**Kick-off: internal boot-drive bay for the 2U server**

Customers want every front bay for data, so the two boot drives must move inside. We need an internal dual 2.5-inch drive bay, supplied as a kit with its two cables.

- **Volume and cost:** 20,000 kits a year for five years; at most €16 a kit with cables, tooling included.
- **Drives:** SFF-8201, 7 to 15 mm high, up to 70.1 mm wide, 250 g and 9 W each, with SFF-8482 connectors. Cables must reach ports 180 mm away and be no longer than 260 mm.
- **Room:** 150 mm long, 100 wide, 90 high, cables aside. A board runs beneath: leave 28 mm free under the bay's floor, supports excepted.
- **Mass:** at most 370 g without drives.
- **Chassis, frozen:** distances run from the slotted wall, heights from the slots' lower edges.
  - Two slots 11 x 5 mm, 53 mm apart, in a 1 mm wall.
  - An M3 thread at 103.6 mm, 2.2 mm off the slots' midline away from the ports, its face at height 1.8.
  - Three 1.2 mm ears with L-shaped 4 mm notches at height 52.4: one on the port side at 118.8 mm, two opposite at 35.5 and 106.4. Inner faces are 82.4 mm apart. The bay drops in, then slides 5 mm toward the slots.
- **Service:** power off, lid off, access from above only. Both drives come out together, one-handed, without a tool, with at most 30 N at the fingers. They must not go back in the wrong way round. Changing a drive on the bench may need a screwdriver. The rest of the bay also comes out without a tool or loose fasteners.
- **Shock:** 20 g, up or down, with both drives fitted.
- **Vibration and earth:** isolate the drives from fan and seek vibration; earth their cases to the chassis.
- **Cooling:** server air at 1.5 m/s along the bay; at most 15 K rise.

---

I draw the bay upside down, with the plate that stays in the server uppermost. "Up" and "down" below are as in the server.

## What the shock, the hand and the heat ask

- **Shock.** Two drives weigh 0.50 kg, and I allow 0.17 kg for what lifts out with them. 0.67 kg x 20 x 9.81 = 131 N, or 66 N a side.
- **Hand.** 30 N at the fingers, with one hand and from above.
- **Heat.** 18 W / (1.2 kg/m³ x 1005 J/kgK x 15 K) = 1.0 l/s of air.

## Two drives in a low, narrow room

| Choice | Options | Outcome |
|---|---|---|
| Drives | side by side | 2 x 69.85 = 140 mm, over the 100 mm width |
| | on edge | 69.85 + 28 mm passage = 98 mm, over the 90 mm height |
| | **flat, stacked** | 2 x 15 mm and an 8 mm gap |
| Removal | drives slide out endwise | needs access from the end |
| | **a cage lifts out of a fixed bracket** | works from above |
| Latch | two thumb screws | slow for one hand, and no handle |
| | steel cams, cross bar and handle | more pieces to make and join |
| | **one moulded cam lever** | latch and handle in one piece |

The cost aim settles the lever: 100,000 mouldings can carry a mould with slides, and they save joining several pieces. It also favours zinc-coated coil for the sheet, which needs no finish after pressing and makes earth contact as it is.

## Standing clear of the board

The bracket's plate stands on two arms and a screw tab. Between its lowest bead and the screw's seat, 31.2 mm is free. The arms end in 10 mm tongues with turned-up tips for the chassis slots. The tab is bent from the window's own metal, and the window then gives access to the screw.

The bay slides its last 5 mm, so a screw tip that stands out would scrape the chassis. A spring therefore holds the captive screw back, with its tip 0.6 mm inside the tab's face. Pushed 5 mm, it stands 4.4 mm out. The knob can only be reached with the cage out.

Sheet is 1 mm throughout. At 0.8 mm the flat tongues would have 0.8³ = 0.51 of their bending stiffness. At 1.2 mm the roughly 247 g of sheet would gain 49 g and take the estimated 337 g kit past 370 g.

## Drawing the cage home and keeping it there

Each side of the lever is a hook round a 6 mm cam pin, 21 mm from the pivot. The dropped cage lands on two sprung earthing strips, 0.7 mm short of home. The hook's ramp draws 2 mm, so it catches the pin with room to spare. The last part of the slot is concentric with the pivot, so a pull on the cage doesn't turn the lever.

A 0.3 mm nib clicks over the pin. Passing it squeezes the strips to 0.5 mm, where they press with 2 x 31.4 = 63 N. With a contact slope of 0.36 and friction of 0.25, the fingers need 63 x 0.61 x 24/48 = 19 N.

At 66 N a side, to which the strips add 22 N at each hook when the cage is thrown upward:

- **Hook neck**, 6.1 x 3.4 mm, loaded 6.8 mm off its middle: 88 x 6.8 / 21 + 88 / 20.7 = 33 MPa. The slot's round end raises the bending by half, to 47 MPa in all. That is low for glass-filled nylon, which bears about 100 MPa when moist.
- **Cam pin tail**, 4.2 mm, loaded 2.4 mm out: 88 x 2.4 / 7.3 = 29 MPa.
- **Pilot**, the pin's 3 mm inner end, which stops a cage thrown downward: 66 x 2.5 / 2.65 = 62 MPa. Even soft C10C yields only at about 200 MPa.

The pilots run in flared slots in the cage, with 0.15 mm of play each way lengthwise. Pads and the walls' turned-in ends guide it sideways to 0.25 mm. If the cage is turned round, its third pad lands on the end of the shorter wall, at least 6 mm short of home and out of the hooks' reach.

## Rubber holds the drives, so something else must earth them

Plain screws would carry vibration straight through. Each drive hangs on four shoulder screws in grommets. The inner flanges stand 70.4 mm apart, for a 70.1 mm drive. The 3.1 mm shoulder tightens on the drive and leaves the outer flange squeezed by a fifth on a 69.85 mm drive. The screw heads pass 1 mm inside the bracket's walls.

Ledges, ribs and end flanges hold a loose drive 0.25 mm from its final place each way, so the screws start easily.

Rubber insulates, so a tongue cut from the cage's wall presses on each drive. The longer one is bent 0.5 mm by a 15 mm drive: 3 x 210,000 x 0.38 / 27³ x 0.5 = 6 N. The sprung strips then earth the cage to the bracket.

## Air past two thick drives

The cage is 72.8 x 40.2 mm inside. With only 4 mm between two 15 mm drives, 540 mm² would be left. At 1.5 m/s that passes 0.8 l/s, which gives an 18 K rise. Windows, open ends and three vents in the bracket's end wall let more air past, but I can't count on how much. So the cage leaves 8 mm between the drives: 540 + 4 x 72.8 = 831 mm² passes 1.2 l/s, for a 12 K rise. The end flanges close the side gaps and leave about 700 mm², for 14 K.

## Pieces and how they are made

| Piece | Material | Process | What it asks of the shape |
|---|---|---|---|
| Bracket | DX51D, 1 mm | blanked and hemmed in a progressive die, formed, trimmed, cam-pierced; tab countersunk | one thickness, sloped beads, round-ended slits |
| Cage, cover | DX51D, 1 mm | progressive die | 45° embosses, lanced ledges, pilot holes |
| Lever | PA6-GF30 | injection moulded, a slide for each side | draft, cored hubs |
| Cam pins, studs, stop pins | C10C, zinc plated | cold headed, staked | soft tails, shoulders to seat on |
| Pivot posts | C10C, zinc plated | headed, drilled, tapped, staked | a nose that keeps the thread out of the upset metal |
| Pivot and thumb screws | C10C, zinc plated | headed, threads rolled | 2.68 mm blanks for M3 |
| Ferrule | C10C, zinc plated | turned, flared into the tab | a thin nose |
| Knob | PC-ABS | moulded over the screw, lip rolled in | a straight lip in the mould |
| Spring | stainless 304 | coiled | clear of solid at full travel |

Bought: grommets, drive shoulder screws, tubular rivets, wave washers, earthing strips and 230 mm cables.

## Order of assembly

1. Put the spring and the screw with its knob into the loose ferrule; roll in the knob's lip.
2. Flare the ferrule into the tab; stake cam pins and studs into the bracket.
3. Stake pivot posts and stop pins into the open cage; fit grommets and earthing strips.
4. Rivet on the cover and lay on the wave washers.
5. Lower the cage into the bracket.
6. Slide the lever on upright, drive the pivot screws with thread lock and swing it shut.
7. Pack the cables and eight drive screws with it.

## Check against the brief

| Target | Verdict |
|---|---|
| 20,000 a year | met: dies and moulds suit it |
| €16 a kit | not costed: prices of pieces, cables and tooling are still to be added up; the one-piece lever, coated coil and tab from waste metal serve it |
| Drives to 70.1 x 15 mm | met: 70.4 mm between grommets, 8 mm between drives |
| Cables, 180 mm reach, 260 at most | length met, 230 mm; reach to be tried on the real route |
| 150 x 100 x 90 mm | met: 135.5 x 90.6 x 84.8, over tongues, cam pins, the arms' lips and the shut grip |
| 28 mm beneath | met: 31.2 mm under the beads, 29.6 mm under the turned-down edge between the arms |
| 370 g | estimated 337 g; to be weighed |
| Chassis slots, thread, notches | met: 10 mm tongues 53 mm apart, screw at 103.6 mm and 2.2 mm off the midline, 3.8 mm stud necks at height 52.4 |
| Cage out by one hand, 30 N | open: the grip needs more room for fingers; 19 N worked out at the lever; that and unplugging the drives to be tested |
| Not the wrong way round | met: stops at least 6 mm short |
| Bracket out without a tool | met: one captive thumb screw |
| 20 g | hooks and cam pins have margin; pivot screws and bracket to be worked out, then tested |
| Vibration | to be tested |
| Earth | contacts provided; resistance to be tested |
| 15 K rise | not shown: 14 K worked out for two 15 mm drives, by the section at the cage's end flanges alone; whole flow to be tested, and the flanges cut back if it falls short |

Weak spots:

- The port-side wall is cut back for the cables, so its cam pin sits 10.3 mm from the wall's end. I expect it to give about 1 mm at 20 g, but have no sum for that; the stress in the narrow plate beside it must be worked out before release.
- The bracket needs the chassis ears for that shock. Its arms and screw alone aren't meant to carry it.
- Over a 15 mm drive, only 1.5 mm is free under the grip's rim, for the edge of a fingertip. This stays open: the grip must reach further past the drive's end.
- The drives need the special shoulder screws, so these ship with the kit.

design.py (build123d, millimetres) builds the pieces and their assembly, and ends with product, the parts list, where each made piece names the folder of its shop programs. Its other words: bodies: what moves as one, the first standing still; joins: how the copies of a body hold; joints: a tree, each at 0 in the pose drawn; after: joints that move first; holds_by: the pair that keeps a setting, or hand, or load; lifted: off the floor for this move; flexible: thin and springy; stops: copies that meet at the end of a range; followers: pushed along until they touch; springs: their two ends; cables: drawn only; order: each copy with the way it comes from, and how far; show: about six seconds of the product at work; stands: false if it is held, hung or bolted down; mounted: what a wall, door or bench holds; set: formed after fitting; comes_out: pulls right out; beside: lies by the product; pushed: stays until it is moved on; bends: pressed aside as the other moves; part_of: the larger machine; yearly: how many are made in a year; spec: the ratings, loads, sizes and flows of such a product; turn: leaves its place by turning; tools: tool points with their payload. Part 1 of 2:

FILE: design.py
"""Internal bay for two 2.5-inch drives, lying upside down, with its two cables."""
from math import cos, pi, radians, sin, tan

from build123d import *


# Sheet. Bracket, cage and cover share one origin, 4 above the floor under the middle of the bay.
T = 1
BEND_R = 0.8
BEND = BEND_R + T  # what a square bend takes of each leg
DECK, ROOF = 42, 41.2  # underside of the bracket's plate, and top of the cage
MID, TOP = DECK + T / 2, DECK + T
SIDES = (-1, 1)  # near and far
OUT = 60  # beyond every wall

# Drives, SFF-8201: 69.85 x 100.45 x 7 to 15, with M3 side holes 76.6 apart, 14 from the connector's end and 3 from the base
DRIVE_PITCH, DRIVE_END, DRIVE_BASE = 76.6, 14, 3
DRIVE_HOLE_Z = (12.5, 35.5)  # leaves 8 between two drives of 15, for air
SEAT_GAP = 0.25  # the screws' shoulders lift a drive so far off its seats and stops, and it then hangs in rubber
GROMMETS = [(side * DRIVE_PITCH / 2, z) for side in SIDES for z in DRIVE_HOLE_Z]
GROMMET_D, GROMMET_SEAT, GROMMET_BORE = 7, 5.4, 4
GROMMET_OUT, GROMMET_IN = 0.8, 1.2  # flanges; the inner ones stand 70.4 apart
KEYWAY_W, KEYWAY_STEP = 3.4, 3.1  # the slot by which a grommet is worked into its seat
# Eight drive screws go with the bay. The shoulder tightens on the drive, and the head then squeezes the outer flange by a fifth
DRIVE_HEAD_D, DRIVE_HEAD_H, DRIVE_SHOULDER, DRIVE_THREAD = 7, 0.8, 3.1, 2
LOOSE_SCREWS = [(-14 + 9 * (k % 4), 52 + 9 * (k // 4)) for k in range(8)]

# Support bracket: plate and walls
BRACKET_HALF = 40.8  # the drive screws' heads pass 1 inside the walls
WALL_X, WALL_FOOT = (-51, 50), 15.5
END_X, END_HALF, END_FOOT = 53, 38.6, 22.5
VENT, VENT_R, VENT_PITCH, VENT_Z = (20, 14), 2, 24, 33  # in the end wall, up to the passage along a drive's board
NOTCH_X, NOTCH_Y, NOTCH_R = -10.5, -34.5, 2.5  # the near wall and plate stop here, for the cables
HEM_X, HEM_W, HEM_CORNER = (-48, -15), 4.5, 2.5
HEM_T = 1.7  # both layers, coined by 15% in the forming die, which takes no double thickness
FLARE_X, FLARE_H, FLARE_OUT = 33, 3, 1.5  # lead-in at the foot of both walls
GUIDE_Y, GUIDE_TOP, GUIDE_LEAD = 37.65, 35.5, 3  # the walls' ends turn in; those toward -x guide the cage sideways, with 0.25 of play
WALL_ENDS = [(-1, NOTCH_X, 27, GUIDE_Y), (1, WALL_X[0], WALL_FOOT, GUIDE_Y), *[(side, WALL_X[1], 20, END_HALF + 0.2) for side in SIDES]]  # side, x, foot, reach
ARCH, ARCH_R = [(-26, 4), (-17, 11.4), (-9, 15.7), (8, 15.7), (12.5, 12), (18.5, 4)], 8  # about the pivot
WINDOW_X, WINDOW_HALF, WINDOW_R = (-29.5, 35.5), 23, 3.5
RIM_X, RIM_HALF, RIM_R, RIM_H = (-36.8, 34), 30.2, 8, 1.4
BEAD_H, BEAD_W, BEAD_X, BEAD_TURN = 1.3, 4.8, -43.3, -49.3
CORNER_BEAD_H, CORNER_BEAD_W, CORNER_BEAD_X, CORNER_BEAD_Y = 1.3, 6.6, 42, 32.3
TOOL_HOLE_D, TOOL_HOLES = 3.2, [(-27, 35), (44, -20)]

# Support bracket: the arms that hook into the chassis, and the screw tab
ARM_Y, ARM_W, ARM_SLOPE, ARM_R = 26.5, 15.5, 57, 2
ARM_X, ARM_ROOT, ARM_KNEE, ARM_TOP = -54.5, 46, 56.5, 77.4  # on the upper face
ARM_WEB, ARM_SHOULDER, ARM_BEAD_END = ARM_W / 2 - BEND, -77.8, 71.5
LIP_H, LIP_FOOT, LIP_END, LIP_R = 3.4, 47, -75.5, 2.5
RELIEF_X, RELIEF_W = -50.5, 2.2  # slots under the lips, through which the die carries them
HOOK_W, HOOK_X, HOOK_END = 10, -79.7, -82.5
TAB_Y, TAB_W, TAB_R, TAB_TOP, TAB_END = 2.2, 16.5, 3.5, 75.6, 20.3
TAB_ROOT, TAB_HAUNCH, TAB_WAIST = 22, 44, 62
TAB_X, SLIT_END = WINDOW_X[1] + T / 2, WINDOW_X[1] + 2
SLIT_HOLE_D, SLIT_HOLES = 2.5, [(SLIT_END + 0.6, side * WINDOW_HALF) for side in SIDES]  # the slits beside the tab end round
TAB_LINE = [(SLIT_END, MID), (TAB_X, MID), (TAB_X, TAB_TOP - T / 2), (TAB_END, TAB_TOP - T / 2)]
TAB_BEAD_W, TAB_BEAD_H, TAB_BEAD_TOP = 8, 0.6, 72.5  # it runs out at the root, so that the die can leave
GUSSET_Y, GUSSET = 9.5, 2.6

# Cage
CAGE_HALF, CAGE_X, CAGE_FOOT = 37.4, (-51.4, 50), 0.8
STOP_X, STOP_Y, STOP_TOP = -DRIVE_PITCH / 2 - DRIVE_END - SEAT_GAP - T, 33.6, 38.4  # flanges that the drives slide up to
CAGE_WINDOW, CAGE_WINDOW_X, CAGE_WINDOW_R = (70, 33), -1, 5
LEDGE_X, LEDGE_W, LEDGE_L, LEDGE_RAMP = (-23, 8, 45.5), 3, 3.6, 20  # one drive slides in on lanced ledges
LEDGE_Z = DRIVE_HOLE_Z[0] + DRIVE_BASE + SEAT_GAP + (LEDGE_W * sin(radians(LEDGE_RAMP)) + T * cos(radians(LEDGE_RAMP))) / 2
RAIL, RAILS = (86, 1.5), [(1, side * 31.5) for side in SIDES]  # the other on two ribs in the roof
RAIL_H = ROOF - T - DRIVE_HOLE_Z[1] - DRIVE_BASE - SEAT_GAP
# A finger strip is clipped on each end of the roof. The cams squeeze both against the plate, which holds the cage tight and earths it
FINGER_FREE, FINGER_H, FINGER_T, FINGER_SPAN, FINGER_CLIP = 1.5, DECK - ROOF, 0.1, 10, 4
FINGERS, FINGER_PITCH, FINGER_SLOT = 8, 6, 0.8
# Flared slots take the cam pins' pilots and set the cage lengthwise; their ends stop it before the fingers are overstrained
FORK_W, FORK_MOUTH, FORK_Y, FORK_THROAT, OVERTRAVEL = 3.3, 12, 35.2, 33, 0.4
# Pads guide the cage between the walls. The third is the key: turned round, it lands on the near wall's end
PADS, PAD, PAD_Z = [(-1, 46), (1, 46), (1, 7.8)], (6, 1.8), 32.5
PAD_H = BRACKET_HALF - T - GUIDE_Y
# Earthing tongues, drawn free: a drive bends each 0.35 to 0.5 aside. The first has a second dimple for drives of 7 and 9.5.
TONGUES = [(1, 18, 33, 0, (27, 22.5)), (-1, 31, 34, -90, (24,))]  # side, root, turn, and the dimples from the root
TONGUE_W, TONGUE_NECK, TONGUE_SLIT, TONGUE_ANGLE = 4.6, 0.6, 1, 2.1
DIMPLE_D, DIMPLE_H = 1, 1

# Cover
COVER_Z, COVER_X, COVER_LIP, COVER_R = -1, (-54, 50), 8.4, 2
COVER_HALF = CAGE_HALF + T
COVER_GAP, COVER_WAIST = (-39, 10.5), 36  # the flanges are cut away for the lever
COVER_WINDOW, COVER_WINDOW_X, COVER_WINDOW_R = (58, 52), -7, 4
SCALLOP_HALF, SCALLOP_DEPTH, SCALLOP_R = 24, 5, 45
COVER_BEAD_X, COVER_BEAD, COVER_BEAD_H = 40, (52, 2), 0.8
PILOT_D, PILOTS = 3, [(46, -19), (46, 19)]
GROMMET_ROOM, TONGUE_ROOM = 6.8, 3.6  # radii of the notches in the flanges
RIVET_D, RIVET_WALL, RIVET_HEAD, RIVET_SET = 2.5, 0.3, 3.8, 3.5  # DIN 7340
RIVET_HOLE, COVER_HOLE, RIVET_Z = 2.6, 2.8, 4.6
RIVET_X = {-1: (-45.3, 20.6, 45.3), 1: (-45.3, 27, 45.3)}  # near and far side

# Lever, about its pivot
PIVOT_X, PIVOT_Z, SWING, LIFT = -2, 11, 90, 40
CAM_R, CAM_PIN_D, CAM_PIN_L, CAM_PIN_TAIL = 21, 6, 4.5, 4.2
CAM_PILOT_D, CAM_PILOT_L = 3, 3.7  # inside the wall
CAM_MOUTH, CAM_DWELL, CAM_END, CAM_DRAW = 62, 80, 91, 2  # angles at which ramp, dwell and slot begin and end; the ramp's rise
CAM_PLAY = 0.6  # under the pin; over it the finger strips keep the hook pressed on
NIB_R, NIB_H, NIB_ANGLE = 2, 0.3, 85.5  # detent in the hook, which clicks over the pin as the grip lands
CAM_SEAT = CAM_R + CAM_PIN_D / 2
CAM_OUTSIDE, CAM_BACK, CAM_FLANK = 28.5, 108, 52  # the hook's radius; angles of its back, and of the end of the inner flank
HUB_R, HUB_X, HUB_Z, HUB_HEEL = 14.6, (-12, 13), (-5, 10), -9
CHEEK_Y, CHEEK_T, CHEEK_R, DRAFT = 41.3, 3.4, 0.8, 0.6
LEVER_ARM_T, LEVER_ARM_TOP, LEVER_R = 1.8, 6.5, 2.5
CUP_Y, CUP_R, CUP_BOSS = 38.4, 15, 5.7  # the cup's lower half
CUP_END, CUP_CORNER = COVER_GAP[1] - PIVOT_X - 0.7, 39  # its flat side swings down clear of the cover's flange; the angle at which its arc begins
POCKET = [(-12.3, -3), (-3, -3), (0, 1.3), (10.5, 1.3), (10.5, 14), (-7.8, 14)]
POCKET_R, POCKET_DEPTH, BOSS_R = 13, 4.4, 4.4
GRIP_T, GRIP_X, GRIP_HALF, GRIP_ROOT = 3, (-52, -33), 19, (-36, -20)
GRIP_RIM, GRIP_DISH = 2, 1
GRIP_TOP = COVER_Z - PIVOT_Z  # the shut lever lies on the cover
FLOOR = COVER_Z - GRIP_T  # under the shut grip, from the origin of bracket, cage and cover; the assembly puts it at 0
POST_D, POST_L, POST_TAIL, POST_STAKE, POST_MOUTH = 6.2, 0.8, 5.4, 0.3, 4  # tapped M3 and countersunk; the lever slides on over it
POST_NOSE_D, POST_NOSE_L, POST_LEAD = 4.6, 1.1, 0.4  # the tail is staked round this nose, which keeps its thread whole
PIVOT_HEAD_D, PIVOT_HEAD_H = 8.3, 1.8
SHOULDER_D, SHOULDER_L, PIVOT_THREAD, PIVOT_PLAY = 6, 4.5, 2.9, 0.2  # the lever turns on the screw's shoulder
PIVOT_Y = CAGE_HALF + POST_L + SHOULDER_L
WASHER_D, WASHER_BORE, WASHER_T = 11, 6.4, 0.12  # between cage and cup
STOP_PIN, STOP_PIN_D, STOP_PIN_L = (8, -3.4), 5, 2.4  # meets the cup's heel when the lever is upright

# Studs and staking
STUD_HEAD_D, STUD_HEAD_H, STUD_NECK, STUD_L, STUD_TAIL = 5, 1, 3.8, 3, 2.5
STUD_X, STUD_Z = {-1: (41,), 1: (-42.3, 28.6)}, 25
STAKE_RIM, STAKE_H, HOLE_PLAY = 0.7, 0.4, 0.1  # staked to a low cone, which the drive screws' heads clear

# Captive screw, ISO metric M3 x 0.5, about the underside of the tab
M3, M3_PITCH, M3_BLANK = 3, 0.5, 2.68
SCREW_X, SCREW_L = 25.8, 31
SCREW_TRAVEL, SCREW_THREAD = 5, 8
BARREL_D, BARREL_L = 7, 25.6
NOSE_D, NOSE_BORE, NOSE_DEPTH, NOSE_FLARE = 5.6, 4.4, 2, 0.6  # flared flush into the tab's countersink
BARREL_BORE, SEAT_D, SEAT_DEPTH, FLANGE_D, FLANGE_H = 3.3, 5, 12, 8.6, 1
HEAD_D, HEAD_H, CROWN_D, CROWN_H = 7.6, 2.4, 5.8, 1.8
HEAD_Z, HEAD_DOWN = -BARREL_L - SCREW_TRAVEL, Rot(X=180)  # the head's bearing face, with the screw drawn back
KNOB_D, KNOB_BORE, KNOB_RING, KNOB_RING_H, KNOB_BAND, KNOB_RIBS, RIB_H = 11.8, 9, 7.7, 1, 5, 36, 0.3
KNOB_MOUTH = SCREW_TRAVEL + FLANGE_H + KNOB_RING_H
SPRING_D, SPRING_WIRE, SPRING_FREE = 4.6, 0.4, 23
SPRING_L = SEAT_DEPTH + SCREW_TRAVEL
TORX_OUT, TORX_IN, TORX_DEPTH = 2.8, 2, 1.2  # six-lobe recess, ISO 10664 No. 10

# Cable plugs, SFF-8482 receptacles: mating along +y, key up
PLUG = (42, 11, 7)
PLUG_NOSE, PLUG_SLOT = (37.5, 6, 4), (34, 1.4)
PLUG_POSTS, PLUG_POST, PLUG_KEY_X, PLUG_KEY = 41.1, (1.8, 8.5, 2.6), 5.5, (6.8, 0.9)
CONTACT_PITCH, CONTACT_ROWS = 1.27, ((-15.9, 15), (8.3, 7))  # first place and count of the power and signal contacts
BLUE, ORANGE, RED, YELLOW = "#2a8fdc", "#f0642d", "#d2281e", "#ecd23c"
WIRES = [  # colour, diameter, place on the plug, angle in the sleeve
    (BLUE, 2.8, 13.6, -20), (BLUE, 2.8, 10.8, 35), (ORANGE, 1.7, -0.5, 85), (ORANGE, 1.7, -2.3, 120), ("black", 1.7, -4.8, 155),
    (RED, 1.7, -7.5, 290), ("black", 1.7, -9.8, 190), ("black", 1.7, -11.6, 255), (YELLOW, 1.7, -14, 222)]
BUNDLE_R, TAPE_D, LABEL_D, BRAID_D = 2.8, 9.2, 11, 10.4  # the braid is a plain sleeve


def polar(radius, angle):
    return radius * cos(radians(angle)), radius * sin(radians(angle))


def span(x, y, z):
    """The block between two values on each axis."""
    return Solid.make_box(*(abs(b - a) for a, b in (x, y, z)), Plane((min(x), min(y), min(z))))


def wall(y):
    """A side wall's plane, with the product's x and z; it faces -y."""
    return Plane.XZ.offset(-y)


def track(plane, *points, radius=0):
    """A path through the points, with round corners."""
    with BuildLine(plane) as path:
        FilletPolyline(points, radius=radius) if radius else Polyline(points)
    return path.wire()


def strip(plane, *points, radius=BEND_R):
    """Section of bent sheet whose middle line runs through the points."""
    with BuildSketch(plane) as section:
        trace(track(Plane.XY, *points, radius=radius + T / 2), line_width=T)
    return section.sketch


def channel(half, top, foot, radius):
    """The room under a channel that runs along x."""
    with BuildPart() as room:
        add(span((-OUT, OUT), (-half, half), (foot, top)))
        fillet(room.edges().filter_by(Axis.X).group_by(Axis.Z)[-1], radius)
    return room.part


def bead(path, width, high, depth, inset):
    """Round bead with a domed end, along a path that starts on the plate: its skin lies inset under the outer one, its base at depth."""
    radius = (width**2 / 4 + high**2) / (2 * high)
    with BuildSketch() as section:
        with Locations((0, high - radius)):
            Circle(radius - inset)
        split(bisect_by=Plane.XZ.offset(depth), keep=Keep.BOTTOM)
    start, end = (Plane(path @ s, x_dir=(path % s).cross(Vector(0, 0, -1)), z_dir=path % s) for s in (0, 1))
    with BuildPart() as form:
        sweep(start * section.sketch, path)
        revolve(end * section.sketch.split(Plane.YZ), Axis(end.origin, end.y_dir), -180)
    return form.part


def plate_beads(inset):
    """The beads and the window's rim on the bracket's plate, up to their outer (0) or inner (T) skin."""
    plate, run_out = Plane.XY.offset(TOP), BRACKET_HALF + 2
    with BuildPart() as beads:
        add(bead(track(plate, (BEAD_X, run_out), (BEAD_X, -ARM_Y), (BEAD_TURN, -ARM_Y), radius=4), BEAD_W, BEAD_H, BEND, inset))
        for side in SIDES:
            add(bead(track(plate, (CORNER_BEAD_X, side * run_out), (CORNER_BEAD_X, side * CORNER_BEAD_Y)), CORNER_BEAD_W, CORNER_BEAD_H, BEND, inset))
        with BuildSketch(plate.offset(-inset)):
            with Locations((sum(RIM_X) / 2, 0)):
                RectangleRounded(RIM_X[1] - RIM_X[0], 2 * RIM_HALF, RIM_R)
        extrude(amount=RIM_H, taper=50)
        add(channel(BRACKET_HALF - inset, TOP + RIM_H + 0.1 - inset, 0, BEND - inset), mode=Mode.INTERSECT)
    return beads.part


def on_slope(z):
    """The point (x, z) at that height on the slope of an arm's upper face."""
    return ARM_X - (z - ARM_KNEE) / tan(radians(ARM_SLOPE)), z


def arm_bead(y, inset):
    """The bead that runs from the plate up an arm."""
    path = track(wall(y), (BEAD_X if y > 0 else BEAD_TURN, TOP), (ARM_X, TOP), on_slope(ARM_KNEE), on_slope(ARM_BEAD_END), radius=[ARM_R, ARM_R + T])
    return bead(path, BEAD_W, BEAD_H, inset + 0.3, inset)


def arm(y):
    """A hooked arm, with a lip along each edge."""
    edge, z = (ARM_W - T) / 2, ARM_TOP - T / 2
    with BuildPart() as hook:
        extrude(strip(wall(y), (ARM_SHOULDER, z), (HOOK_X, z), (HOOK_X - 5, z - 5), radius=ARM_R), HOOK_W / 2, both=True)
        with BuildSketch():
            with Locations((HOOK_END, y)):
                RectangleRounded(20, HOOK_W, 1.5, align=(Align.MIN, Align.CENTER))
        extrude(amount=ARM_TOP, mode=Mode.INTERSECT)
    with BuildPart() as part:
        section = strip(Plane((ARM_X, y, LIP_FOOT)), (LIP_H, -edge), (-T / 2, -edge), (-T / 2, edge), (LIP_H, edge))
        sweep(section, track(wall(y), (ARM_X, LIP_FOOT), on_slope(ARM_KNEE), on_slope(ARM_TOP), (LIP_END, ARM_TOP), radius=ARM_R + T))
        tips = part.edges().filter_by(Axis.Y).filter_by(lambda e: abs(e.length - T) < 0.01)
        fillet(tips.group_by(Axis.Z)[0] + tips.group_by(Axis.X)[0], LIP_R)
        add(span((ARM_X - T, ARM_X), (y - ARM_WEB, y + ARM_WEB), (ARM_ROOT, LIP_FOOT)))
        add(span((ARM_SHOULDER, LIP_END), (y - ARM_WEB, y + ARM_WEB), (ARM_TOP - T, ARM_TOP)))
        add(hook.part)
    return part.part


def lip_reliefs():
    """The round-ended slots under the arms' lips."""
    with BuildSketch() as slots:
        with Locations([(RELIEF_X, side * ARM_Y + edge * (ARM_WEB + RELIEF_W / 2)) for side in SIDES for edge in SIDES]):
            RectangleRounded(OUT, RELIEF_W, RELIEF_W / 2 - 0.01, align=(Align.MAX, Align.CENTER))
    return slots.sketch


def tab_ribs(inset):
    """The flat bead in the screw tab's upright and the two gussets at its root."""
    x, z = WINDOW_X[1] + T - inset, TOP - inset
    with BuildPart() as form:
        with BuildSketch(Plane.YZ.offset(x)):
            with Locations((TAB_Y, TAB_BEAD_TOP)):
                RectangleRounded(TAB_BEAD_W, 40, 3, align=(Align.CENTER, Align.MAX))
        extrude(amount=TAB_BEAD_H, taper=65)
        with Locations((x, -GUSSET_Y, z), (x, GUSSET_Y, z)):
            Cone(GUSSET, 0, GUSSET, arc_size=180, rotation=(0, 0, -90), align=None)
        split(bisect_by=Plane.XY.offset(z))
    return form.part


def tab_outline():
    """The screw tab as it is seen along x."""
    half = [(TAB_ROOT, 0), (TAB_ROOT, TAB_HAUNCH)]
    neck = [(TAB_Y + TAB_W / 2, TAB_WAIST), (TAB_Y + TAB_W / 2, TAB_TOP), (TAB_Y - TAB_W / 2, TAB_TOP), (TAB_Y - TAB_W / 2, TAB_WAIST)]
    with BuildPart() as outline:
        with BuildSketch(Plane.YZ):
            Polygon(*half, *neck, *[(-y, z) for y, z in half[::-1]], align=None)
        extrude(amount=END_X)
    return outline.part


def tab():
    """The screw tab, bent up from the metal of the window."""
    with BuildPart() as part:
        extrude(strip(wall(0), *TAB_LINE), TAB_ROOT, both=True)
        add(tab_outline(), mode=Mode.INTERSECT)
        fillet(part.edges().filter_by(Axis.Z).group_by(Axis.X)[0], TAB_R)
    return part.part


def wall_end(side, x, foot, reach):
    """The turned-in end of a wall, with a lead-in at its foot."""
    y, lip = side * (BRACKET_HALF - T / 2), x + (BEND - T / 2) * x / abs(x)
    with BuildPart() as end:
        extrude(strip(Plane.XY.offset(foot), (x - x / abs(x), y), (lip, y), (lip, side * reach)), GUIDE_TOP - foot, dir=(0, 0, 1))
        with BuildSketch(Plane.YZ.offset(lip)):
            Polygon((side * reach, foot), (side * (BRACKET_HALF - BEND), foot), (side * reach, foot + GUIDE_LEAD), align=None)
        extrude(amount=T / 2, both=True, mode=Mode.SUBTRACT)
    return end.part


def bracket_holes(side):
    """Holes (x, z, diameter) of the cam pin and the studs in the bracket's near (-1) or far (1) wall."""
    return [(PIVOT_X, PIVOT_Z + CAM_R, CAM_PIN_TAIL + HOLE_PLAY), *[(x, STUD_Z, STUD_TAIL + HOLE_PLAY) for x in STUD_X[side]]]

def formed_bracket():
    """The bracket as it leaves the forming die, before its walls and tab are pierced."""
    inner = BRACKET_HALF - T
    with BuildPart() as bracket:
        # plate and side walls, with the beads running out over the bends
        add(channel(BRACKET_HALF, TOP, WALL_FOOT, BEND))
        add(plate_beads(0))
        add(channel(inner, DECK, 0, BEND_R), mode=Mode.SUBTRACT)
        add(span(WALL_X, (-OUT, OUT), (0, OUT)), mode=Mode.INTERSECT)
        add(plate_beads(T), mode=Mode.SUBTRACT)
        for side in SIDES:
            y = side * (inner + T / 2)
            flare = strip(Plane.YZ.offset(FLARE_X), (y, WALL_FOOT + 1), (y, WALL_FOOT - 0.3), (y + side * FLARE_OUT, WALL_FOOT - FLARE_H))
            extrude(flare, WALL_X[1] - FLARE_X, dir=(1, 0, 0))
        with BuildSketch(wall(0)):
            with Locations((PIVOT_X, PIVOT_Z)):
                Polygon(*ARCH[::-1], align=None)
            fillet(vertices().sort_by(Axis.Y)[2:], ARCH_R)
        extrude(amount=OUT, both=True, mode=Mode.SUBTRACT)
        # cable notch with its hemmed edge
        with BuildSketch():
            with Locations((NOTCH_X, NOTCH_Y)):
                RectangleRounded(OUT, OUT, NOTCH_R, align=Align.MAX)
        extrude(amount=OUT, mode=Mode.SUBTRACT)
        with BuildPart() as hem:
            add(span(HEM_X, (NOTCH_Y - T, NOTCH_Y - T + HEM_W), (DECK, DECK + HEM_T)))
            fillet(hem.edges().filter_by(Axis.Z).group_by(Axis.Y)[-1], HEM_CORNER)
            fillet(hem.edges().filter_by(Axis.X).group_by(Axis.Y)[0], HEM_T / 2 - 0.05)
        # end wall, and the side walls' ends
        add([wall_end(*end) for end in WALL_ENDS])
        extrude(strip(wall(0), (WALL_X[1] - 1, MID), (END_X - T / 2, MID), (END_X - T / 2, END_FOOT)), END_HALF, both=True)
        # window and screw tab
        with BuildSketch(Plane.XY.offset(DECK)):
            with Locations((WINDOW_X[0], 0)):
                Rectangle(SLIT_END - WINDOW_X[0], 2 * WINDOW_HALF, align=(Align.MIN, Align.CENTER))
            fillet(vertices().group_by(Axis.X)[0], WINDOW_R)
            with Locations(TOOL_HOLES):
                Circle(TOOL_HOLE_D / 2)
        extrude(amount=3, mode=Mode.SUBTRACT)
        add(tab())
        add(tab_ribs(0))
        add(tab_ribs(T), mode=Mode.SUBTRACT)
        # arms on their common root
        extrude(strip(wall(0), (WALL_X[0] + 1, MID), (ARM_X - T / 2, MID), (ARM_X - T / 2, ARM_ROOT), radius=ARM_R), -NOTCH_Y, both=True)
        extrude(lip_reliefs(), OUT, mode=Mode.SUBTRACT)
        for y in (-ARM_Y, ARM_Y):
            add(arm(y))
            add(arm_bead(y, 0))
            add(arm_bead(y, T), mode=Mode.SUBTRACT)
        add(plate_beads(T), mode=Mode.SUBTRACT)
    return bracket.part


def make_bracket():
    with BuildPart() as bracket:
        add(formed_bracket())
        for side in SIDES:
            with BuildSketch(wall(side * BRACKET_HALF)):
                for x, z, d in bracket_holes(side):
                    with Locations((x, z)):
                        Circle(d / 2)
            extrude(amount=2, both=True, mode=Mode.SUBTRACT)
        with BuildSketch(Plane.YZ.offset(END_X)):
            with Locations((0, VENT_Z)), GridLocations(VENT_PITCH, 0, 3, 1):
                RectangleRounded(*VENT, VENT_R)
        extrude(amount=-T, mode=Mode.SUBTRACT)
        with Locations([(*at, TOP) for at in SLIT_HOLES]):
            Hole(SLIT_HOLE_D / 2, T)
        with Locations((SCREW_X, TAB_Y, TAB_TOP)):
            CounterSinkHole((NOSE_D + HOLE_PLAY) / 2, (NOSE_D + HOLE_PLAY) / 2 + NOSE_FLARE, T, 90)
    return bracket.part


def keyways():
    """Both ends (x, z) of the slot at each grommet's seat."""
    return [((x, z), (x - KEYWAY_STEP * x / abs(x), z - KEYWAY_STEP)) for x, z in GROMMETS]


def cage_holes(side):
    """Holes (x, z, diameter) of the pivot post, the stop pin and the rivets in the cage's near (-1) or far (1) wall."""
    stop = (PIVOT_X + STOP_PIN[0], PIVOT_Z + STOP_PIN[1], STUD_TAIL + HOLE_PLAY)
    return [(PIVOT_X, PIVOT_Z, POST_TAIL), stop, *[(x, RIVET_Z, RIVET_HOLE) for x in RIVET_X[side]]]


def emboss(plane, length, width, high):
    """Presses a round-ended form with walls at 45 degrees out of the face that lies in the plane; length and width are its top's."""
    with BuildSketch() as base:
        SlotOverall(length + 2 * high, width + 2 * high) if length > width else Circle(width / 2 + high)
    return [extrude(face * base.sketch, high, taper=45, mode=Mode.PRIVATE) for face in (plane, plane.offset(-T))]


def tongue_outline(dimples, margin, top):
    """An earthing tongue that hangs from the origin, widened by a margin."""
    with BuildSketch() as outline:
        with Locations((0, top)):
            Rectangle(TONGUE_W + 2 * margin, top + dimples[0] + TONGUE_W / 2 + margin, align=(Align.CENTER, Align.MAX))
        fillet(vertices().group_by(Axis.Y)[0], TONGUE_W / 2 + margin - 0.01)
    return outline.sketch


def tongue(side, dimples):
    """Earthing tongue with its dimples, bent in from the middle plane of its wall."""
    with BuildPart() as part:
        extrude(Plane.XZ * tongue_outline(dimples, 0, 0.2), T / 2, both=True)
        for at in dimples:
            boss, hollow = emboss(Plane((0, -side * T / 2, -at), z_dir=(0, -side, 0)), DIMPLE_D, DIMPLE_D, DIMPLE_H)
            add(boss)
            add(hollow, mode=Mode.SUBTRACT)
    return Rot(X=-side * TONGUE_ANGLE) * part.part


def fork():
    """Corners (x, z) of a flared slot, from the start of the roof's bend down and up again."""
    half = [(FORK_MOUTH / 2, ROOF - BEND), (FORK_W / 2, FORK_THROAT), (FORK_W / 2, PIVOT_Z + CAM_R - CAM_PILOT_D / 2 - OVERTRAVEL)]
    return [(PIVOT_X + side * u, z) for side in SIDES for u, z in half[::-side]]


def make_cage():
    y, z = CAGE_HALF - T / 2, ROOF - T / 2
    with BuildPart() as cage:
        extrude(strip(Plane.YZ.offset(CAGE_X[0]), (-y, CAGE_FOOT), (-y, z), (y, z), (y, CAGE_FOOT)), CAGE_X[1] - CAGE_X[0], dir=(1, 0, 0))
        with BuildSketch(Plane.XY.offset(ROOF)):
            with Locations((CAGE_WINDOW_X, 0)):
                RectangleRounded(*CAGE_WINDOW, CAGE_WINDOW_R)
        extrude(amount=-T, mode=Mode.SUBTRACT)
        for side in SIDES:
            corner = [(CAGE_X[0], side * y), (STOP_X + T / 2, side * y), (STOP_X + T / 2, side * STOP_Y)]
            extrude(strip(Plane.XY.offset(CAGE_FOOT), *corner), STOP_TOP - CAGE_FOOT, dir=(0, 0, 1))
            with BuildSketch(wall(side * y)):
                Polygon(*fork(), align=None)
                fillet(vertices().group_by(Axis.Y)[0], FORK_W / 2 - 0.01)
                with Locations((PIVOT_X, ROOF)):
                    Rectangle(FORK_MOUTH, 2 * BEND)
                for x, at, d in cage_holes(side):
                    with Locations((x, at)):
                        Circle(d / 2)
                with Locations(GROMMETS):
                    Circle(GROMMET_SEAT / 2)
                for seat, end in keyways():
                    SlotArc(Edge.make_line(seat, end), KEYWAY_W)
                with Locations([Location((x, LEDGE_Z), LEDGE_RAMP) for x in LEDGE_X]):
                    Rectangle(LEDGE_W, LEDGE_L, align=(Align.CENTER, Align.MIN))
            extrude(amount=y - FORK_Y, both=True, mode=Mode.SUBTRACT)
            with Locations([Pos(x, side * (CAGE_HALF + y - LEDGE_L) / 2, LEDGE_Z) * Rot(Y=-LEDGE_RAMP) for x in LEDGE_X]):
                Box(LEDGE_W, LEDGE_L + T / 2, T)
        for side, x, root, turn, dimples in TONGUES:
            with BuildSketch(wall(side * y)):
                with Locations(Location((x, root), turn)):
                    add(tongue_outline(dimples, TONGUE_SLIT, TONGUE_NECK))
                    Rectangle(TONGUE_W, TONGUE_NECK, align=(Align.CENTER, Align.MIN), mode=Mode.SUBTRACT)
            extrude(amount=T, both=True, mode=Mode.SUBTRACT)
            add(Pos(x, side * y, root) * Rot(Y=-turn) * tongue(side, dimples))
        rails = [emboss(Plane((*at, ROOF - T), x_dir=(1, 0, 0), z_dir=(0, 0, -1)), *RAIL, RAIL_H) for at in RAILS]
        pads = [emboss(Plane((x, side * CAGE_HALF, PAD_Z), x_dir=(0, 0, 1), z_dir=(0, side, 0)), *PAD, PAD_H) for side, x in PADS]
        for boss, hollow in rails + pads:
            add(boss)
            add(hollow, mode=Mode.SUBTRACT)
    return cage.part


def cover_notches(side):
    """Notches (x, z, radius) in the cover's flange, round the lower grommets and the first earthing tongue's tip."""
    on, x, root, _, dimples = TONGUES[0]
    tip = [(x, root - dimples[0], TONGUE_ROOM)] if side == on else []
    return [(x, z, GROMMET_ROOM) for x, z in GROMMETS if z == DRIVE_HOLE_Z[0]] + tip


def scallop():
    """Corners (x, y) of the finger scallop's wave."""
    x = COVER_X[0]
    return [(x, -SCALLOP_HALF), (x + SCALLOP_DEPTH, -SCALLOP_HALF / 3), (x + SCALLOP_DEPTH, SCALLOP_HALF / 3), (x, SCALLOP_HALF)]


def make_cover():
    y, z = COVER_HALF - T / 2, COVER_Z + T / 2
    with BuildPart() as cover:
        extrude(strip(Plane.YZ.offset(COVER_X[0]), (-y, COVER_LIP), (-y, z), (y, z), (y, COVER_LIP)), COVER_X[1] - COVER_X[0], dir=(1, 0, 0))
        fillet(cover.edges().filter_by(Axis.Y).group_by(Axis.Z)[-1].group_by(Axis.X)[0], COVER_R)
        for side in SIDES:
            add(span(COVER_GAP, (side * COVER_WAIST, side * OUT), (-OUT, OUT)), mode=Mode.SUBTRACT)
            with BuildSketch(wall(side * y)):
                for x, at, radius in cover_notches(side) + [(x, RIVET_Z, COVER_HOLE / 2) for x in RIVET_X[side]]:
                    with Locations((x, at)):
                        Circle(radius)
            extrude(amount=T, both=True, mode=Mode.SUBTRACT)
        with BuildSketch(Plane.XY.offset(COVER_Z)):
            Polygon(*scallop(), align=None)
            fillet(vertices().group_by(Axis.X)[-1], SCALLOP_R)
            with Locations((COVER_WINDOW_X, 0)):
                RectangleRounded(*COVER_WINDOW, COVER_WINDOW_R)
            with Locations(PILOTS):
                Circle(PILOT_D / 2)
        extrude(amount=T, mode=Mode.SUBTRACT)
        boss, hollow = emboss(Plane((COVER_BEAD_X, 0, COVER_Z), x_dir=(0, 1, 0), z_dir=(0, 0, -1)), *COVER_BEAD, COVER_BEAD_H)  # stiffening bead
        add(boss)
        add(hollow, mode=Mode.SUBTRACT)
    return cover.part


def cheek_outline():
    """A side of the lever: arm, hub and the hook of the cam."""
    seat, flank = CAM_SEAT, CAM_R - CAM_PIN_D / 2 - CAM_PLAY
    foot = GRIP_TOP - GRIP_T
    with BuildSketch() as outline:
        with BuildLine():
            back = FilletPolyline(polar(CAM_OUTSIDE, CAM_BACK), (HUB_X[0], LEVER_ARM_TOP), (GRIP_ROOT[0], LEVER_ARM_TOP), (GRIP_ROOT[0], foot), (GRIP_ROOT[1], foot),
                                  (HUB_HEEL, HUB_Z[0]), *[(HUB_X[1], z) for z in HUB_Z], polar(flank, CAM_FLANK), radius=LEVER_R)
            RadiusArc(back @ 1, polar(flank, CAM_END), -flank)
            JernArc(polar(flank, CAM_END), polar(1, CAM_END + 90), (seat - flank) / 2, -180)
            RadiusArc(polar(seat, CAM_END), polar(seat, CAM_DWELL), seat)  # dwell: a pull on the cage gives no torque
            RadiusArc(polar(seat, CAM_DWELL), polar(seat + CAM_DRAW, CAM_MOUTH), 2 * seat)  # ramp
            Line(polar(seat + CAM_DRAW, CAM_MOUTH), polar(CAM_OUTSIDE, CAM_MOUTH + 1))
            RadiusArc(polar(CAM_OUTSIDE, CAM_MOUTH + 1), back @ 0, -CAM_OUTSIDE)
        make_face()
        fillet(vertices().sort_by_distance(back @ 0)[0], 5)
        fillet([vertices().sort_by_distance(at)[0] for at in (back @ 1, polar(seat, CAM_DWELL))], 3)
        fillet(vertices().sort_by_distance(polar(CAM_OUTSIDE, CAM_MOUTH))[:2], 0.9)
    return outline.sketch


def cup_outline():
    """The raised inside of a hub: it nests in the bracket's arch, and its heel is the open stop."""
    stop = Vector(*STOP_PIN).rotate(Axis.Z, -SWING)
    out = stop.normalized()
    face = stop + out.rotate(Axis.Z, -90) * STOP_PIN_D / 2
    heel = face + out * 1.5
    with BuildSketch() as outline:
        with BuildLine():
            Polyline((-CUP_R, 0), (-CUP_R - 0.3, heel.Y), heel, face - out * 5, (0, 0), (CUP_END, -0.5), polar(CUP_R, CUP_CORNER))
            RadiusArc(polar(CUP_R, CUP_CORNER), (-CUP_R, 0), -CUP_R)
        make_face()
        Circle(CUP_BOSS)
    return outline.sketch


def cheek_plane():
    """The near cheek's inner face, leaning out by the draft."""
    return Plane((0, -CHEEK_Y, 0), x_dir=(1, 0, 0), z_dir=(0, -cos(radians(DRAFT)), -sin(radians(DRAFT))))


def cheek():
    """A side of the lever, lying on its inner face."""
    with BuildPart() as side:
        extrude(cheek_outline(), CHEEK_T, dir=(0, 0, 1))
        fillet(side.faces().sort_by(Axis.Z)[-1].edges(), CHEEK_R)
        with BuildSketch():
            with Locations(polar(CAM_SEAT - NIB_H + NIB_R, NIB_ANGLE)):
                Circle(NIB_R)
        extrude(amount=CHEEK_T - CHEEK_R)
        with BuildSketch(Plane.XY.offset(LEVER_ARM_T)):  # the arm is thinner than the hub
            with Locations((0, LEVER_ARM_TOP + LEVER_R)):
                Rectangle(OUT, OUT, align=Align.MAX)
            Circle(HUB_R, mode=Mode.SUBTRACT)
        extrude(amount=CHEEK_T, mode=Mode.SUBTRACT)
        extrude(cup_outline(), CHEEK_Y - CUP_Y, dir=(0, 0, -1))
        with BuildSketch(Plane.XY.offset(CHEEK_T)):  # a pocket cores the hub out
            Circle(POCKET_R)
            Polygon(*POCKET, align=None, mode=Mode.INTERSECT)
            Circle(BOSS_R, mode=Mode.SUBTRACT)
            fillet(vertices(), 1)
        extrude(amount=-POCKET_DEPTH, taper=1.5, mode=Mode.SUBTRACT)
    return side.part


def make_lever():
    with BuildPart() as lever:
        add(cheek_plane() * cheek())
        seat = wall(-PIVOT_Y)
        with BuildSketch(seat):  # the seat of the screw's head runs out at the hub's foot
            SlotArc(Edge.make_line((0, 0), (0, HUB_Z[0])), 2 * BOSS_R + 1.2)
        extrude(amount=CHEEK_T, mode=Mode.SUBTRACT)
        with Locations(seat):
            Hole((SHOULDER_D + PIVOT_PLAY) / 2, SHOULDER_L)
        mirror(about=Plane.XZ)
        with BuildSketch(Plane.XY.offset(GRIP_TOP)) as grip:
            half = [(GRIP_X[0], GRIP_HALF), (GRIP_ROOT[0] + 0.5, CHEEK_Y - 2), (GRIP_ROOT[0] + 0.5, CHEEK_Y + 1), (GRIP_ROOT[1], CHEEK_Y + 1), (GRIP_ROOT[1], CHEEK_Y - 4), (GRIP_X[1], 10)]
            Polygon(*[(x, -y) for x, y in half], *half[::-1], align=None)
            fillet(vertices().filter_by(lambda v: abs(v.Y) <= GRIP_HALF), 10)
        extrude(amount=-GRIP_T, taper=1)
        fillet([lever.edges().sort_by_distance((sum(GRIP_ROOT) / 2, side * CHEEK_Y, GRIP_TOP))[0] for side in SIDES], 1)
        with BuildSketch(Plane.XY.offset(GRIP_TOP)):  # finger dish
            offset(grip.sketch_local, -GRIP_RIM)
            Rectangle(2 * OUT, 2 * COVER_WAIST, mode=Mode.INTERSECT)
        extrude(amount=-GRIP_DISH, mode=Mode.SUBTRACT)
    return lever.part


def lobes():
    """Outline of the six-lobe recess."""
    return [polar((TORX_OUT if k % 4 < 2 else TORX_IN) / 2, 15 * k - 7.5) for k in range(24)]


def turned(*profile):
    """Solid from its outline (radius, z) about z."""
    with BuildPart() as part:
        with BuildSketch(Plane.XZ):
            Polygon(*profile, align=None)
        revolve(axis=Axis.Z)
    return part.part


def tail(d, staked, core=0, high=STAKE_H):
    """Outline of a pin's tail through the sheet, under z = 0: staked over round a core that stays as it is, or as it is headed, with the same volume."""
    r, rim = d / 2, d / 2 + STAKE_RIM
    if staked:
        return [(0, -T - high), (r, -T - high), (rim, -T), (r, -T), (r, 0)]
    length = T + high * ((rim**2 + rim * r + r**2) / 3 - core**2 / 4) / (r**2 - core**2 / 4)
    return [(0, -length), (r, -length), (r, 0)]


def body(d, length):
    """Outline of a plain pin or head, over z = 0."""
    return [(d / 2, 0), (d / 2, length - 0.3), (d / 2 - 0.3, length), (0, length)]


def cam_pin_profile(staked=True):
    r, tip = CAM_PILOT_D / 2, -T - CAM_PILOT_L
    ring = tail(CAM_PIN_TAIL, staked, CAM_PILOT_D)[1:]
    return [(0, tip), (r - 0.3, tip), (r, tip + 0.3), (r, ring[0][1]), *ring, *body(CAM_PIN_D, CAM_PIN_L)]


def stop_pin_profile(staked=True):
    return tail(STUD_TAIL, staked) + body(STOP_PIN_D, STOP_PIN_L)


def post_profile(staked=True):
    r, tip = POST_NOSE_D / 2, -T - POST_NOSE_L
    ring = tail(POST_TAIL, staked, POST_NOSE_D, POST_STAKE)[1:]
    return [(0, tip), (r - POST_LEAD, tip), (r, tip + POST_LEAD), (r, ring[0][1]), *ring, (POST_D / 2, 0), (POST_D / 2, POST_L), (0, POST_L)]


def stud_profile(staked=True):
    r, neck = STUD_HEAD_D / 2, STUD_L - STUD_HEAD_H
    return [*tail(STUD_TAIL, staked), (STUD_NECK / 2, 0), (STUD_NECK / 2, neck), (r, neck), (r, STUD_L - 0.2), (r - 0.2, STUD_L), (0, STUD_L)]


def shank(d, length, reach, thread=M3):
    """Outline of a shoulder screw under its head."""
    tip = -length - reach
    return [(0, tip), (thread / 2 - 0.4, tip), (thread / 2, tip + 0.4), (thread / 2, -length), (d / 2 - 0.3, -length), (d / 2, 0.3 - length), (d / 2, 0)]


def pivot_profile(thread=M3):
    return shank(SHOULDER_D, SHOULDER_L, PIVOT_THREAD, thread) + body(PIVOT_HEAD_D, PIVOT_HEAD_H)


def screw_profile(thread=M3):
    start, top = SCREW_THREAD - SCREW_L, HEAD_H + CROWN_H
    step = [(thread / 2, start), (M3_BLANK / 2, start)] if thread > M3_BLANK else []
    return [(0, -SCREW_L), (thread / 2 - 0.4, -SCREW_L), (thread / 2, 0.4 - SCREW_L), *step, (M3_BLANK / 2, 0),
            (HEAD_D / 2, 0), (HEAD_D / 2, HEAD_H), (CROWN_D / 2, HEAD_H), (CROWN_D / 2, top), (0, top)]

def make_cam_pin():
    return turned(*cam_pin_profile())

def make_stud():
    return turned(*stud_profile())


def make_stop_pin():
    return turned(*stop_pin_profile())


def make_pivot_post(staked=True):
    # The knurl that keeps its tail from turning in the wall is drawn plain
    with BuildPart() as post:
        add(turned(*post_profile(staked)))
        with Locations((0, 0, POST_L)):  # the countersink takes the run-out of the screw's thread
            CounterSinkHole(M3 / 2, POST_MOUTH / 2, counter_sink_angle=90)
    return post.part


def screw(profile):
    """A screw with the six-lobe recess in its head."""
    with BuildPart() as part:
        add(turned(*profile))
        with BuildSketch(Plane.XY.offset(profile[-1][1])):
            Polygon(*lobes(), align=None)
        extrude(amount=-TORX_DEPTH, mode=Mode.SUBTRACT)
    return part.part


def make_pivot_screw():
    return screw(pivot_profile())


def make_drive_screw():
    return screw(shank(GROMMET_BORE, DRIVE_SHOULDER, DRIVE_THREAD) + body(DRIVE_HEAD_D, DRIVE_HEAD_H))


def make_thumb_screw():
    # The knurl by which the knob turns its head is drawn plain
    return screw(screw_profile())


def flared_nose():
    """Outline of the ferrule's nose, flared flush in the tab."""
    r, bore, neck = NOSE_D / 2, NOSE_BORE / 2, T - NOSE_FLARE
    return [(r, 0), (r, neck - HOLE_PLAY / 2), (r + HOLE_PLAY / 2 + NOSE_FLARE, T), (bore + NOSE_FLARE, T), (bore, neck), (bore, 0)]


def nose_length():
    """Length of the ferrule's nose before it is flared."""
    return turned(*flared_nose()).volume / (pi / 4 * (NOSE_D**2 - NOSE_BORE**2))


def make_ferrule(flared=True):
    nose = flared_nose()[1:-1] if flared else [(d / 2, nose_length()) for d in (NOSE_D, NOSE_BORE)]
    seat, flange = SEAT_DEPTH - BARREL_L, FLANGE_H - BARREL_L
    return turned((SEAT_D / 2, -BARREL_L), (FLANGE_D / 2, -BARREL_L), (FLANGE_D / 2, flange), (BARREL_D / 2, flange), (BARREL_D / 2, 0), (NOSE_D / 2, 0), *nose,
                  (NOSE_BORE / 2, -NOSE_DEPTH), (BARREL_BORE / 2, -NOSE_DEPTH), (BARREL_BORE / 2, seat), (SEAT_D / 2, seat))


def make_knob(rolled=True):
    """Moulded over the screw's head; its lip is then rolled in behind the ferrule's flange."""
    base = (Align.CENTER, Align.CENTER, Align.MIN)
    waist = KNOB_MOUTH - KNOB_BAND
    with BuildPart() as knob:
        with BuildSketch(Plane.XY.offset(KNOB_MOUTH)):
            Circle(KNOB_D / 2)
        extrude(amount=-KNOB_BAND, taper=0.7)
        with BuildSketch(Plane.XY.offset(waist)):
            Polygon(*[polar(KNOB_D / 2 - 0.1 - RIB_H * (k % 3 == 0), 120 * k / KNOB_RIBS) for k in range(3 * KNOB_RIBS)], align=None)
        with BuildSketch(Plane.XY.offset(-HEAD_H - CROWN_H)):
            Polygon(*[polar(KNOB_D / 2 - 0.2 - RIB_H * (k % 3 == 0), 120 * k / KNOB_RIBS) for k in range(3 * KNOB_RIBS)], align=None)
        loft(ruled=True)
        Cone(KNOB_BORE / 2 - 0.08, KNOB_BORE / 2, KNOB_MOUTH, align=base, mode=Mode.SUBTRACT)
        add(HEAD_DOWN * turned(*screw_profile()), mode=Mode.SUBTRACT)
        if rolled:
            with BuildSketch(Plane.XY.offset(KNOB_MOUTH - KNOB_RING_H)):
                Circle(KNOB_BORE / 2 + 0.1)
                Circle(KNOB_RING / 2, mode=Mode.SUBTRACT)
            extrude(amount=KNOB_RING_H)
        else:
            lip = KNOB_BORE + 2 * KNOB_RING_H
            with BuildSketch(Plane.XY.offset(KNOB_MOUTH)):
                Circle(lip / 2)
                Circle(KNOB_BORE / 2, mode=Mode.SUBTRACT)
            extrude(amount=KNOB_RING_H * (KNOB_BORE**2 - KNOB_RING**2) / (lip**2 - KNOB_BORE**2))
    return knob.part


def make_spring():
    # The coils are drawn as the tube that they fill
    inner = SPRING_D / 2 - SPRING_WIRE
    return turned((inner, 0), (SPRING_D / 2, 0), (SPRING_D / 2, SPRING_L), (inner, SPRING_L))


def make_rivet():
    """Tubular rivet, DIN 7340, as set through two sheets."""
    r, head, end, grip, h = RIVET_D / 2, RIVET_HEAD / 2, RIVET_SET / 2, 2 * T, RIVET_WALL
    with BuildPart() as rivet:
        add(turned((r - h, -grip - h), (end, -grip - h), (end, -grip), (r, -grip), (r, 0), (head, 0), (head, h), (r - h, h)))
        ends = rivet.edges().filter_by(GeomType.CIRCLE).group_by(Axis.Z)
        fillet(ends[0] + ends[-1], 0.2)
    return rivet.part


def make_grommet():
    r, seat, bore = GROMMET_D / 2, GROMMET_SEAT / 2, GROMMET_BORE / 2
    with BuildPart() as grommet:
        add(turned((bore, -T - GROMMET_IN), (r, -T - GROMMET_IN), (r, -T), (seat, -T), (seat, 0), (r, 0), (r, GROMMET_OUT), (bore, GROMMET_OUT)))
        ends = grommet.edges().filter_by(GeomType.CIRCLE).group_by(Axis.Z)
        fillet(ends[0] + ends[-1], 0.5)
    return grommet.part


def make_wave_washer():
    """Spring washer with three waves, as it sits; free, it is 0.3 higher."""
    wave = (CUP_Y - CAGE_HALF - WASHER_T) / 2
    rims = [Edge.make_spline([(*polar(d / 2, a), wave + wave * cos(radians(3 * a))) for a in range(0, 360, 10)], periodic=True) for d in (WASHER_BORE, WASHER_D)]
    with BuildPart() as washer:
        extrude(Face.make_surface_from_curves(*rims), WASHER_T, dir=(0, 0, 1))
    return washer.part


def make_finger_strip():
    """Clip-on earthing fingers, as they sit; the origin is on the upper edge of the sheet, which lies toward +x."""
    t, low = FINGER_T, -T - FINGER_T
    with BuildPart() as fingers:
        with BuildSketch(wall(0)):
            with BuildLine():
                Polyline((FINGER_SPAN, 0), (FINGER_SPAN, t))
                ThreePointArc((FINGER_SPAN, t), (FINGER_SPAN / 2, FINGER_H), (0, t))
                Polyline((0, t), (-t, t), (-t, low), (FINGER_CLIP, low), (FINGER_CLIP, -T), (0, -T), (0, 0))
                ThreePointArc((0, 0), (FINGER_SPAN / 2, FINGER_H - t), (FINGER_SPAN, 0))
            make_face()
        extrude(amount=(FINGERS * FINGER_PITCH - FINGER_SLOT) / 2, both=True)
        with GridLocations(0, FINGER_PITCH, 1, FINGERS - 1):
            Box(FINGER_SPAN, FINGER_SLOT, T, align=(Align.MIN, Align.CENTER, Align.MIN), mode=Mode.SUBTRACT)
    return fingers.part


def make_plug():
    """Overmoulded 29-way receptacle; the origin is the middle of the face that the wires leave."""
    # Its contacts are left out, and the seven of the second port have no slots
    ahead = (Align.CENTER, Align.MIN, Align.CENTER)
    mouth = PLUG[1] + PLUG_NOSE[1]
    with BuildPart() as plug:
        Box(*PLUG, align=ahead)
        chamfer(plug.edges().filter_by(Axis.X).group_by(Axis.Y)[0], 1.6)
        fillet(plug.edges().filter_by(Axis.X, reverse=True), 0.7)
        with Locations((0, PLUG[1], 0)):
            Box(*PLUG_NOSE, align=ahead)
            with Locations((PLUG_KEY_X, 0, PLUG_KEY[1])):
                Box(PLUG_KEY[0], *PLUG_NOSE[1:], align=ahead)
            with GridLocations(PLUG_POSTS - PLUG_POST[0], 0, 2, 1):
                Box(*PLUG_POST, align=ahead)
        chamfer(plug.edges().filter_by(Axis.X).group_by(Axis.Y)[-1], 1.1)
        with BuildSketch(wall(mouth)):
            Rectangle(*PLUG_SLOT)
            with Locations((PLUG_KEY_X, PLUG_KEY[1])):
                Rectangle(PLUG_KEY[0] - 1.6, PLUG_SLOT[1])
            for first, count in CONTACT_ROWS:
                with Locations([(first + k * CONTACT_PITCH, -PLUG_SLOT[1] / 2) for k in range(count)]):
                    Rectangle(0.7, 1.4)
        extrude(amount=PLUG_NOSE[1] - 0.5, mode=Mode.SUBTRACT)
    return plug.part


def outward(side, x, y, z):
    """A place on the near (-1) or far (1) side, with its z axis pointing outward."""
    return Pos(x, side * y, z - FLOOR) * Rot(X=-90 * side)


def lying(x, y, z, heading, tilt, flipped=False):
    """The place of a plug: its rear face at x, y, z, turned to heading, its nose raised by tilt."""
    return Pos(x, y, z) * Rot(Z=heading) * Rot(X=tilt) * Rot(Y=180 * flipped)


# Each cable: its two plugs, the route of its sleeve, and the shares of that at which tape, label, braid and tape meet
HARNESSES = [
    (lying(-100.3, -84.6, 3.5, 99, 0), lying(68.5, -44.5, 1.4, 198, 45), [(-78, -83, 4.8), (-54, -70, 6), (-14, -61, 15), (17, -54, 10.5), (42, -50.5, 6)], (0.21, 0.31, 0.79)),
    (lying(-97, -42.2, 3.5, 74, 0), lying(73, -78, 9.85, -12, -25, True), [(-70, -45, 4.8), (-40, -52, 5.6), (0, -61.5, 5.3), (24, -65, 5.3), (49, -69.5, 5)], (0.25, 0.35, 0.8)),
]


def run(route, start, end, radius=0, angle=0):
    """Points of a cable along part of a route, lying off its middle by radius and twisted by half a turn from end to end."""
    steps = [start + (end - start) * k / 5 for k in range(6)]
    return [["bracket", route @ s + Vector(0, *polar(radius, angle + 180 * s)), route % s] for s in steps]


def cables():
    """Wires from plug to plug, and the wraps round them."""
    found = []
    for first, second, points, (label, braid, tape) in HARNESSES:
        route = Spline(*points)
        for d, finish, start, end in ((TAPE_D, "black rubber", 0, label), (LABEL_D, "white plastic", label, braid),
                                      (BRAID_D, "#1c1f24 plastic", braid, tape), (TAPE_D, "black rubber", tape, 1)):
            found.append({"d": d, "finish": finish, "through": run(route, start, end)})
        for colour, d, x, angle in WIRES:
            ends = [["bracket", (plug * Pos(x, 0, 0)).position, Vector(way * Plane(plug).y_dir.X, way * Plane(plug).y_dir.Y)] for plug, way in ((first, -1), (second, 1))]
            found.append({"d": d, "finish": f"{colour} plastic", "through": [ends[0], *run(route, 0, 1, BUNDLE_R, angle), ends[1]]})
    return found


PIVOT = (PIVOT_X, 0, PIVOT_Z - FLOOR)
TAB_SEAT = Vector(SCREW_X, TAB_Y, TAB_TOP - T - FLOOR)
HEAD_SEAT = TAB_SEAT + (0, 0, HEAD_Z)

if __name__ == "__main__":
    cam_pin, stud, stop_pin, post, pivot_screw = make_cam_pin(), make_stud(), make_stop_pin(), make_pivot_post(), make_pivot_screw()
    washer, fingers, rivet, grommet, drive_screw, plug = make_wave_washer(), make_finger_strip(), make_rivet(), make_grommet(), make_drive_screw(), make_plug()
    assembly = Compound(children=[
        Pos(0, 0, -FLOOR) * make_bracket(),  # Support bracket-1
        *[outward(s, PIVOT_X, BRACKET_HALF, PIVOT_Z + CAM_R) * cam_pin for s in SIDES],  # Cam pin
        *[outward(s, x, BRACKET_HALF, STUD_Z) * stud for s in SIDES for x in STUD_X[s]],  # Stud
        Location(TAB_SEAT) * make_ferrule(),  # Ferrule-1
        Location(HEAD_SEAT) * make_spring(),  # Spring-1
        Location(HEAD_SEAT) * HEAD_DOWN * make_thumb_screw(),  # Thumb screw-1
        Location(HEAD_SEAT) * make_knob(),  # Knob-1
        Pos(0, 0, -FLOOR) * make_cage(),  # Cage-1
        Pos(0, 0, -FLOOR) * make_cover(),  # Cover-1
        *[outward(s, PIVOT_X + STOP_PIN[0], CAGE_HALF, PIVOT_Z + STOP_PIN[1]) * stop_pin for s in SIDES],  # Stop pin
        *[outward(s, x, CAGE_HALF, z) * grommet for s in SIDES for x, z in GROMMETS],  # Grommet
        *[outward(s, x, COVER_HALF, RIVET_Z) * rivet for s in SIDES for x in RIVET_X[s]],  # Rivet
        *[Pos(x, 0, ROOF - FLOOR) * Rot(Z=180 * (x > 0)) * fingers for x in CAGE_X],  # Finger strip
        Location(PIVOT) * make_lever(),  # Lever-1
        *[outward(s, PIVOT_X, CAGE_HALF, PIVOT_Z) * washer for s in SIDES],  # Wave washer
        *[outward(s, PIVOT_X, CAGE_HALF, PIVOT_Z) * post for s in SIDES],  # Pivot post
        *[outward(s, PIVOT_X, PIVOT_Y, PIVOT_Z) * pivot_screw for s in SIDES],  # Pivot screw, thread lock
        *[Pos(*at, DRIVE_HEAD_H) * HEAD_DOWN * drive_screw for at in LOOSE_SCREWS],  # Drive screw
        *[place * plug for harness in HARNESSES for place in harness[:2]],  # Cable plug
    ])


def copies(name, first, last):
    return [f"{name}-{k}" for k in range(first, last + 1)]


def each(names, way, travel):
    return {"put": names, "from": way, "travel": travel}


NEAR, FAR, BELOW = [0, -1, 0], [0, 1, 0], [0, 0, -1]
SHEET, WIRE = "galvanised steel DX51D", "cold-heading steel C10C"
LOCKED_SCREW = "Pivot screw, thread lock"

product = {
    "name": "Internal bay for two 2.5-inch drives, with cables",
    "yearly": 20000,
    "part_of": "rack server",
    "stands": False,
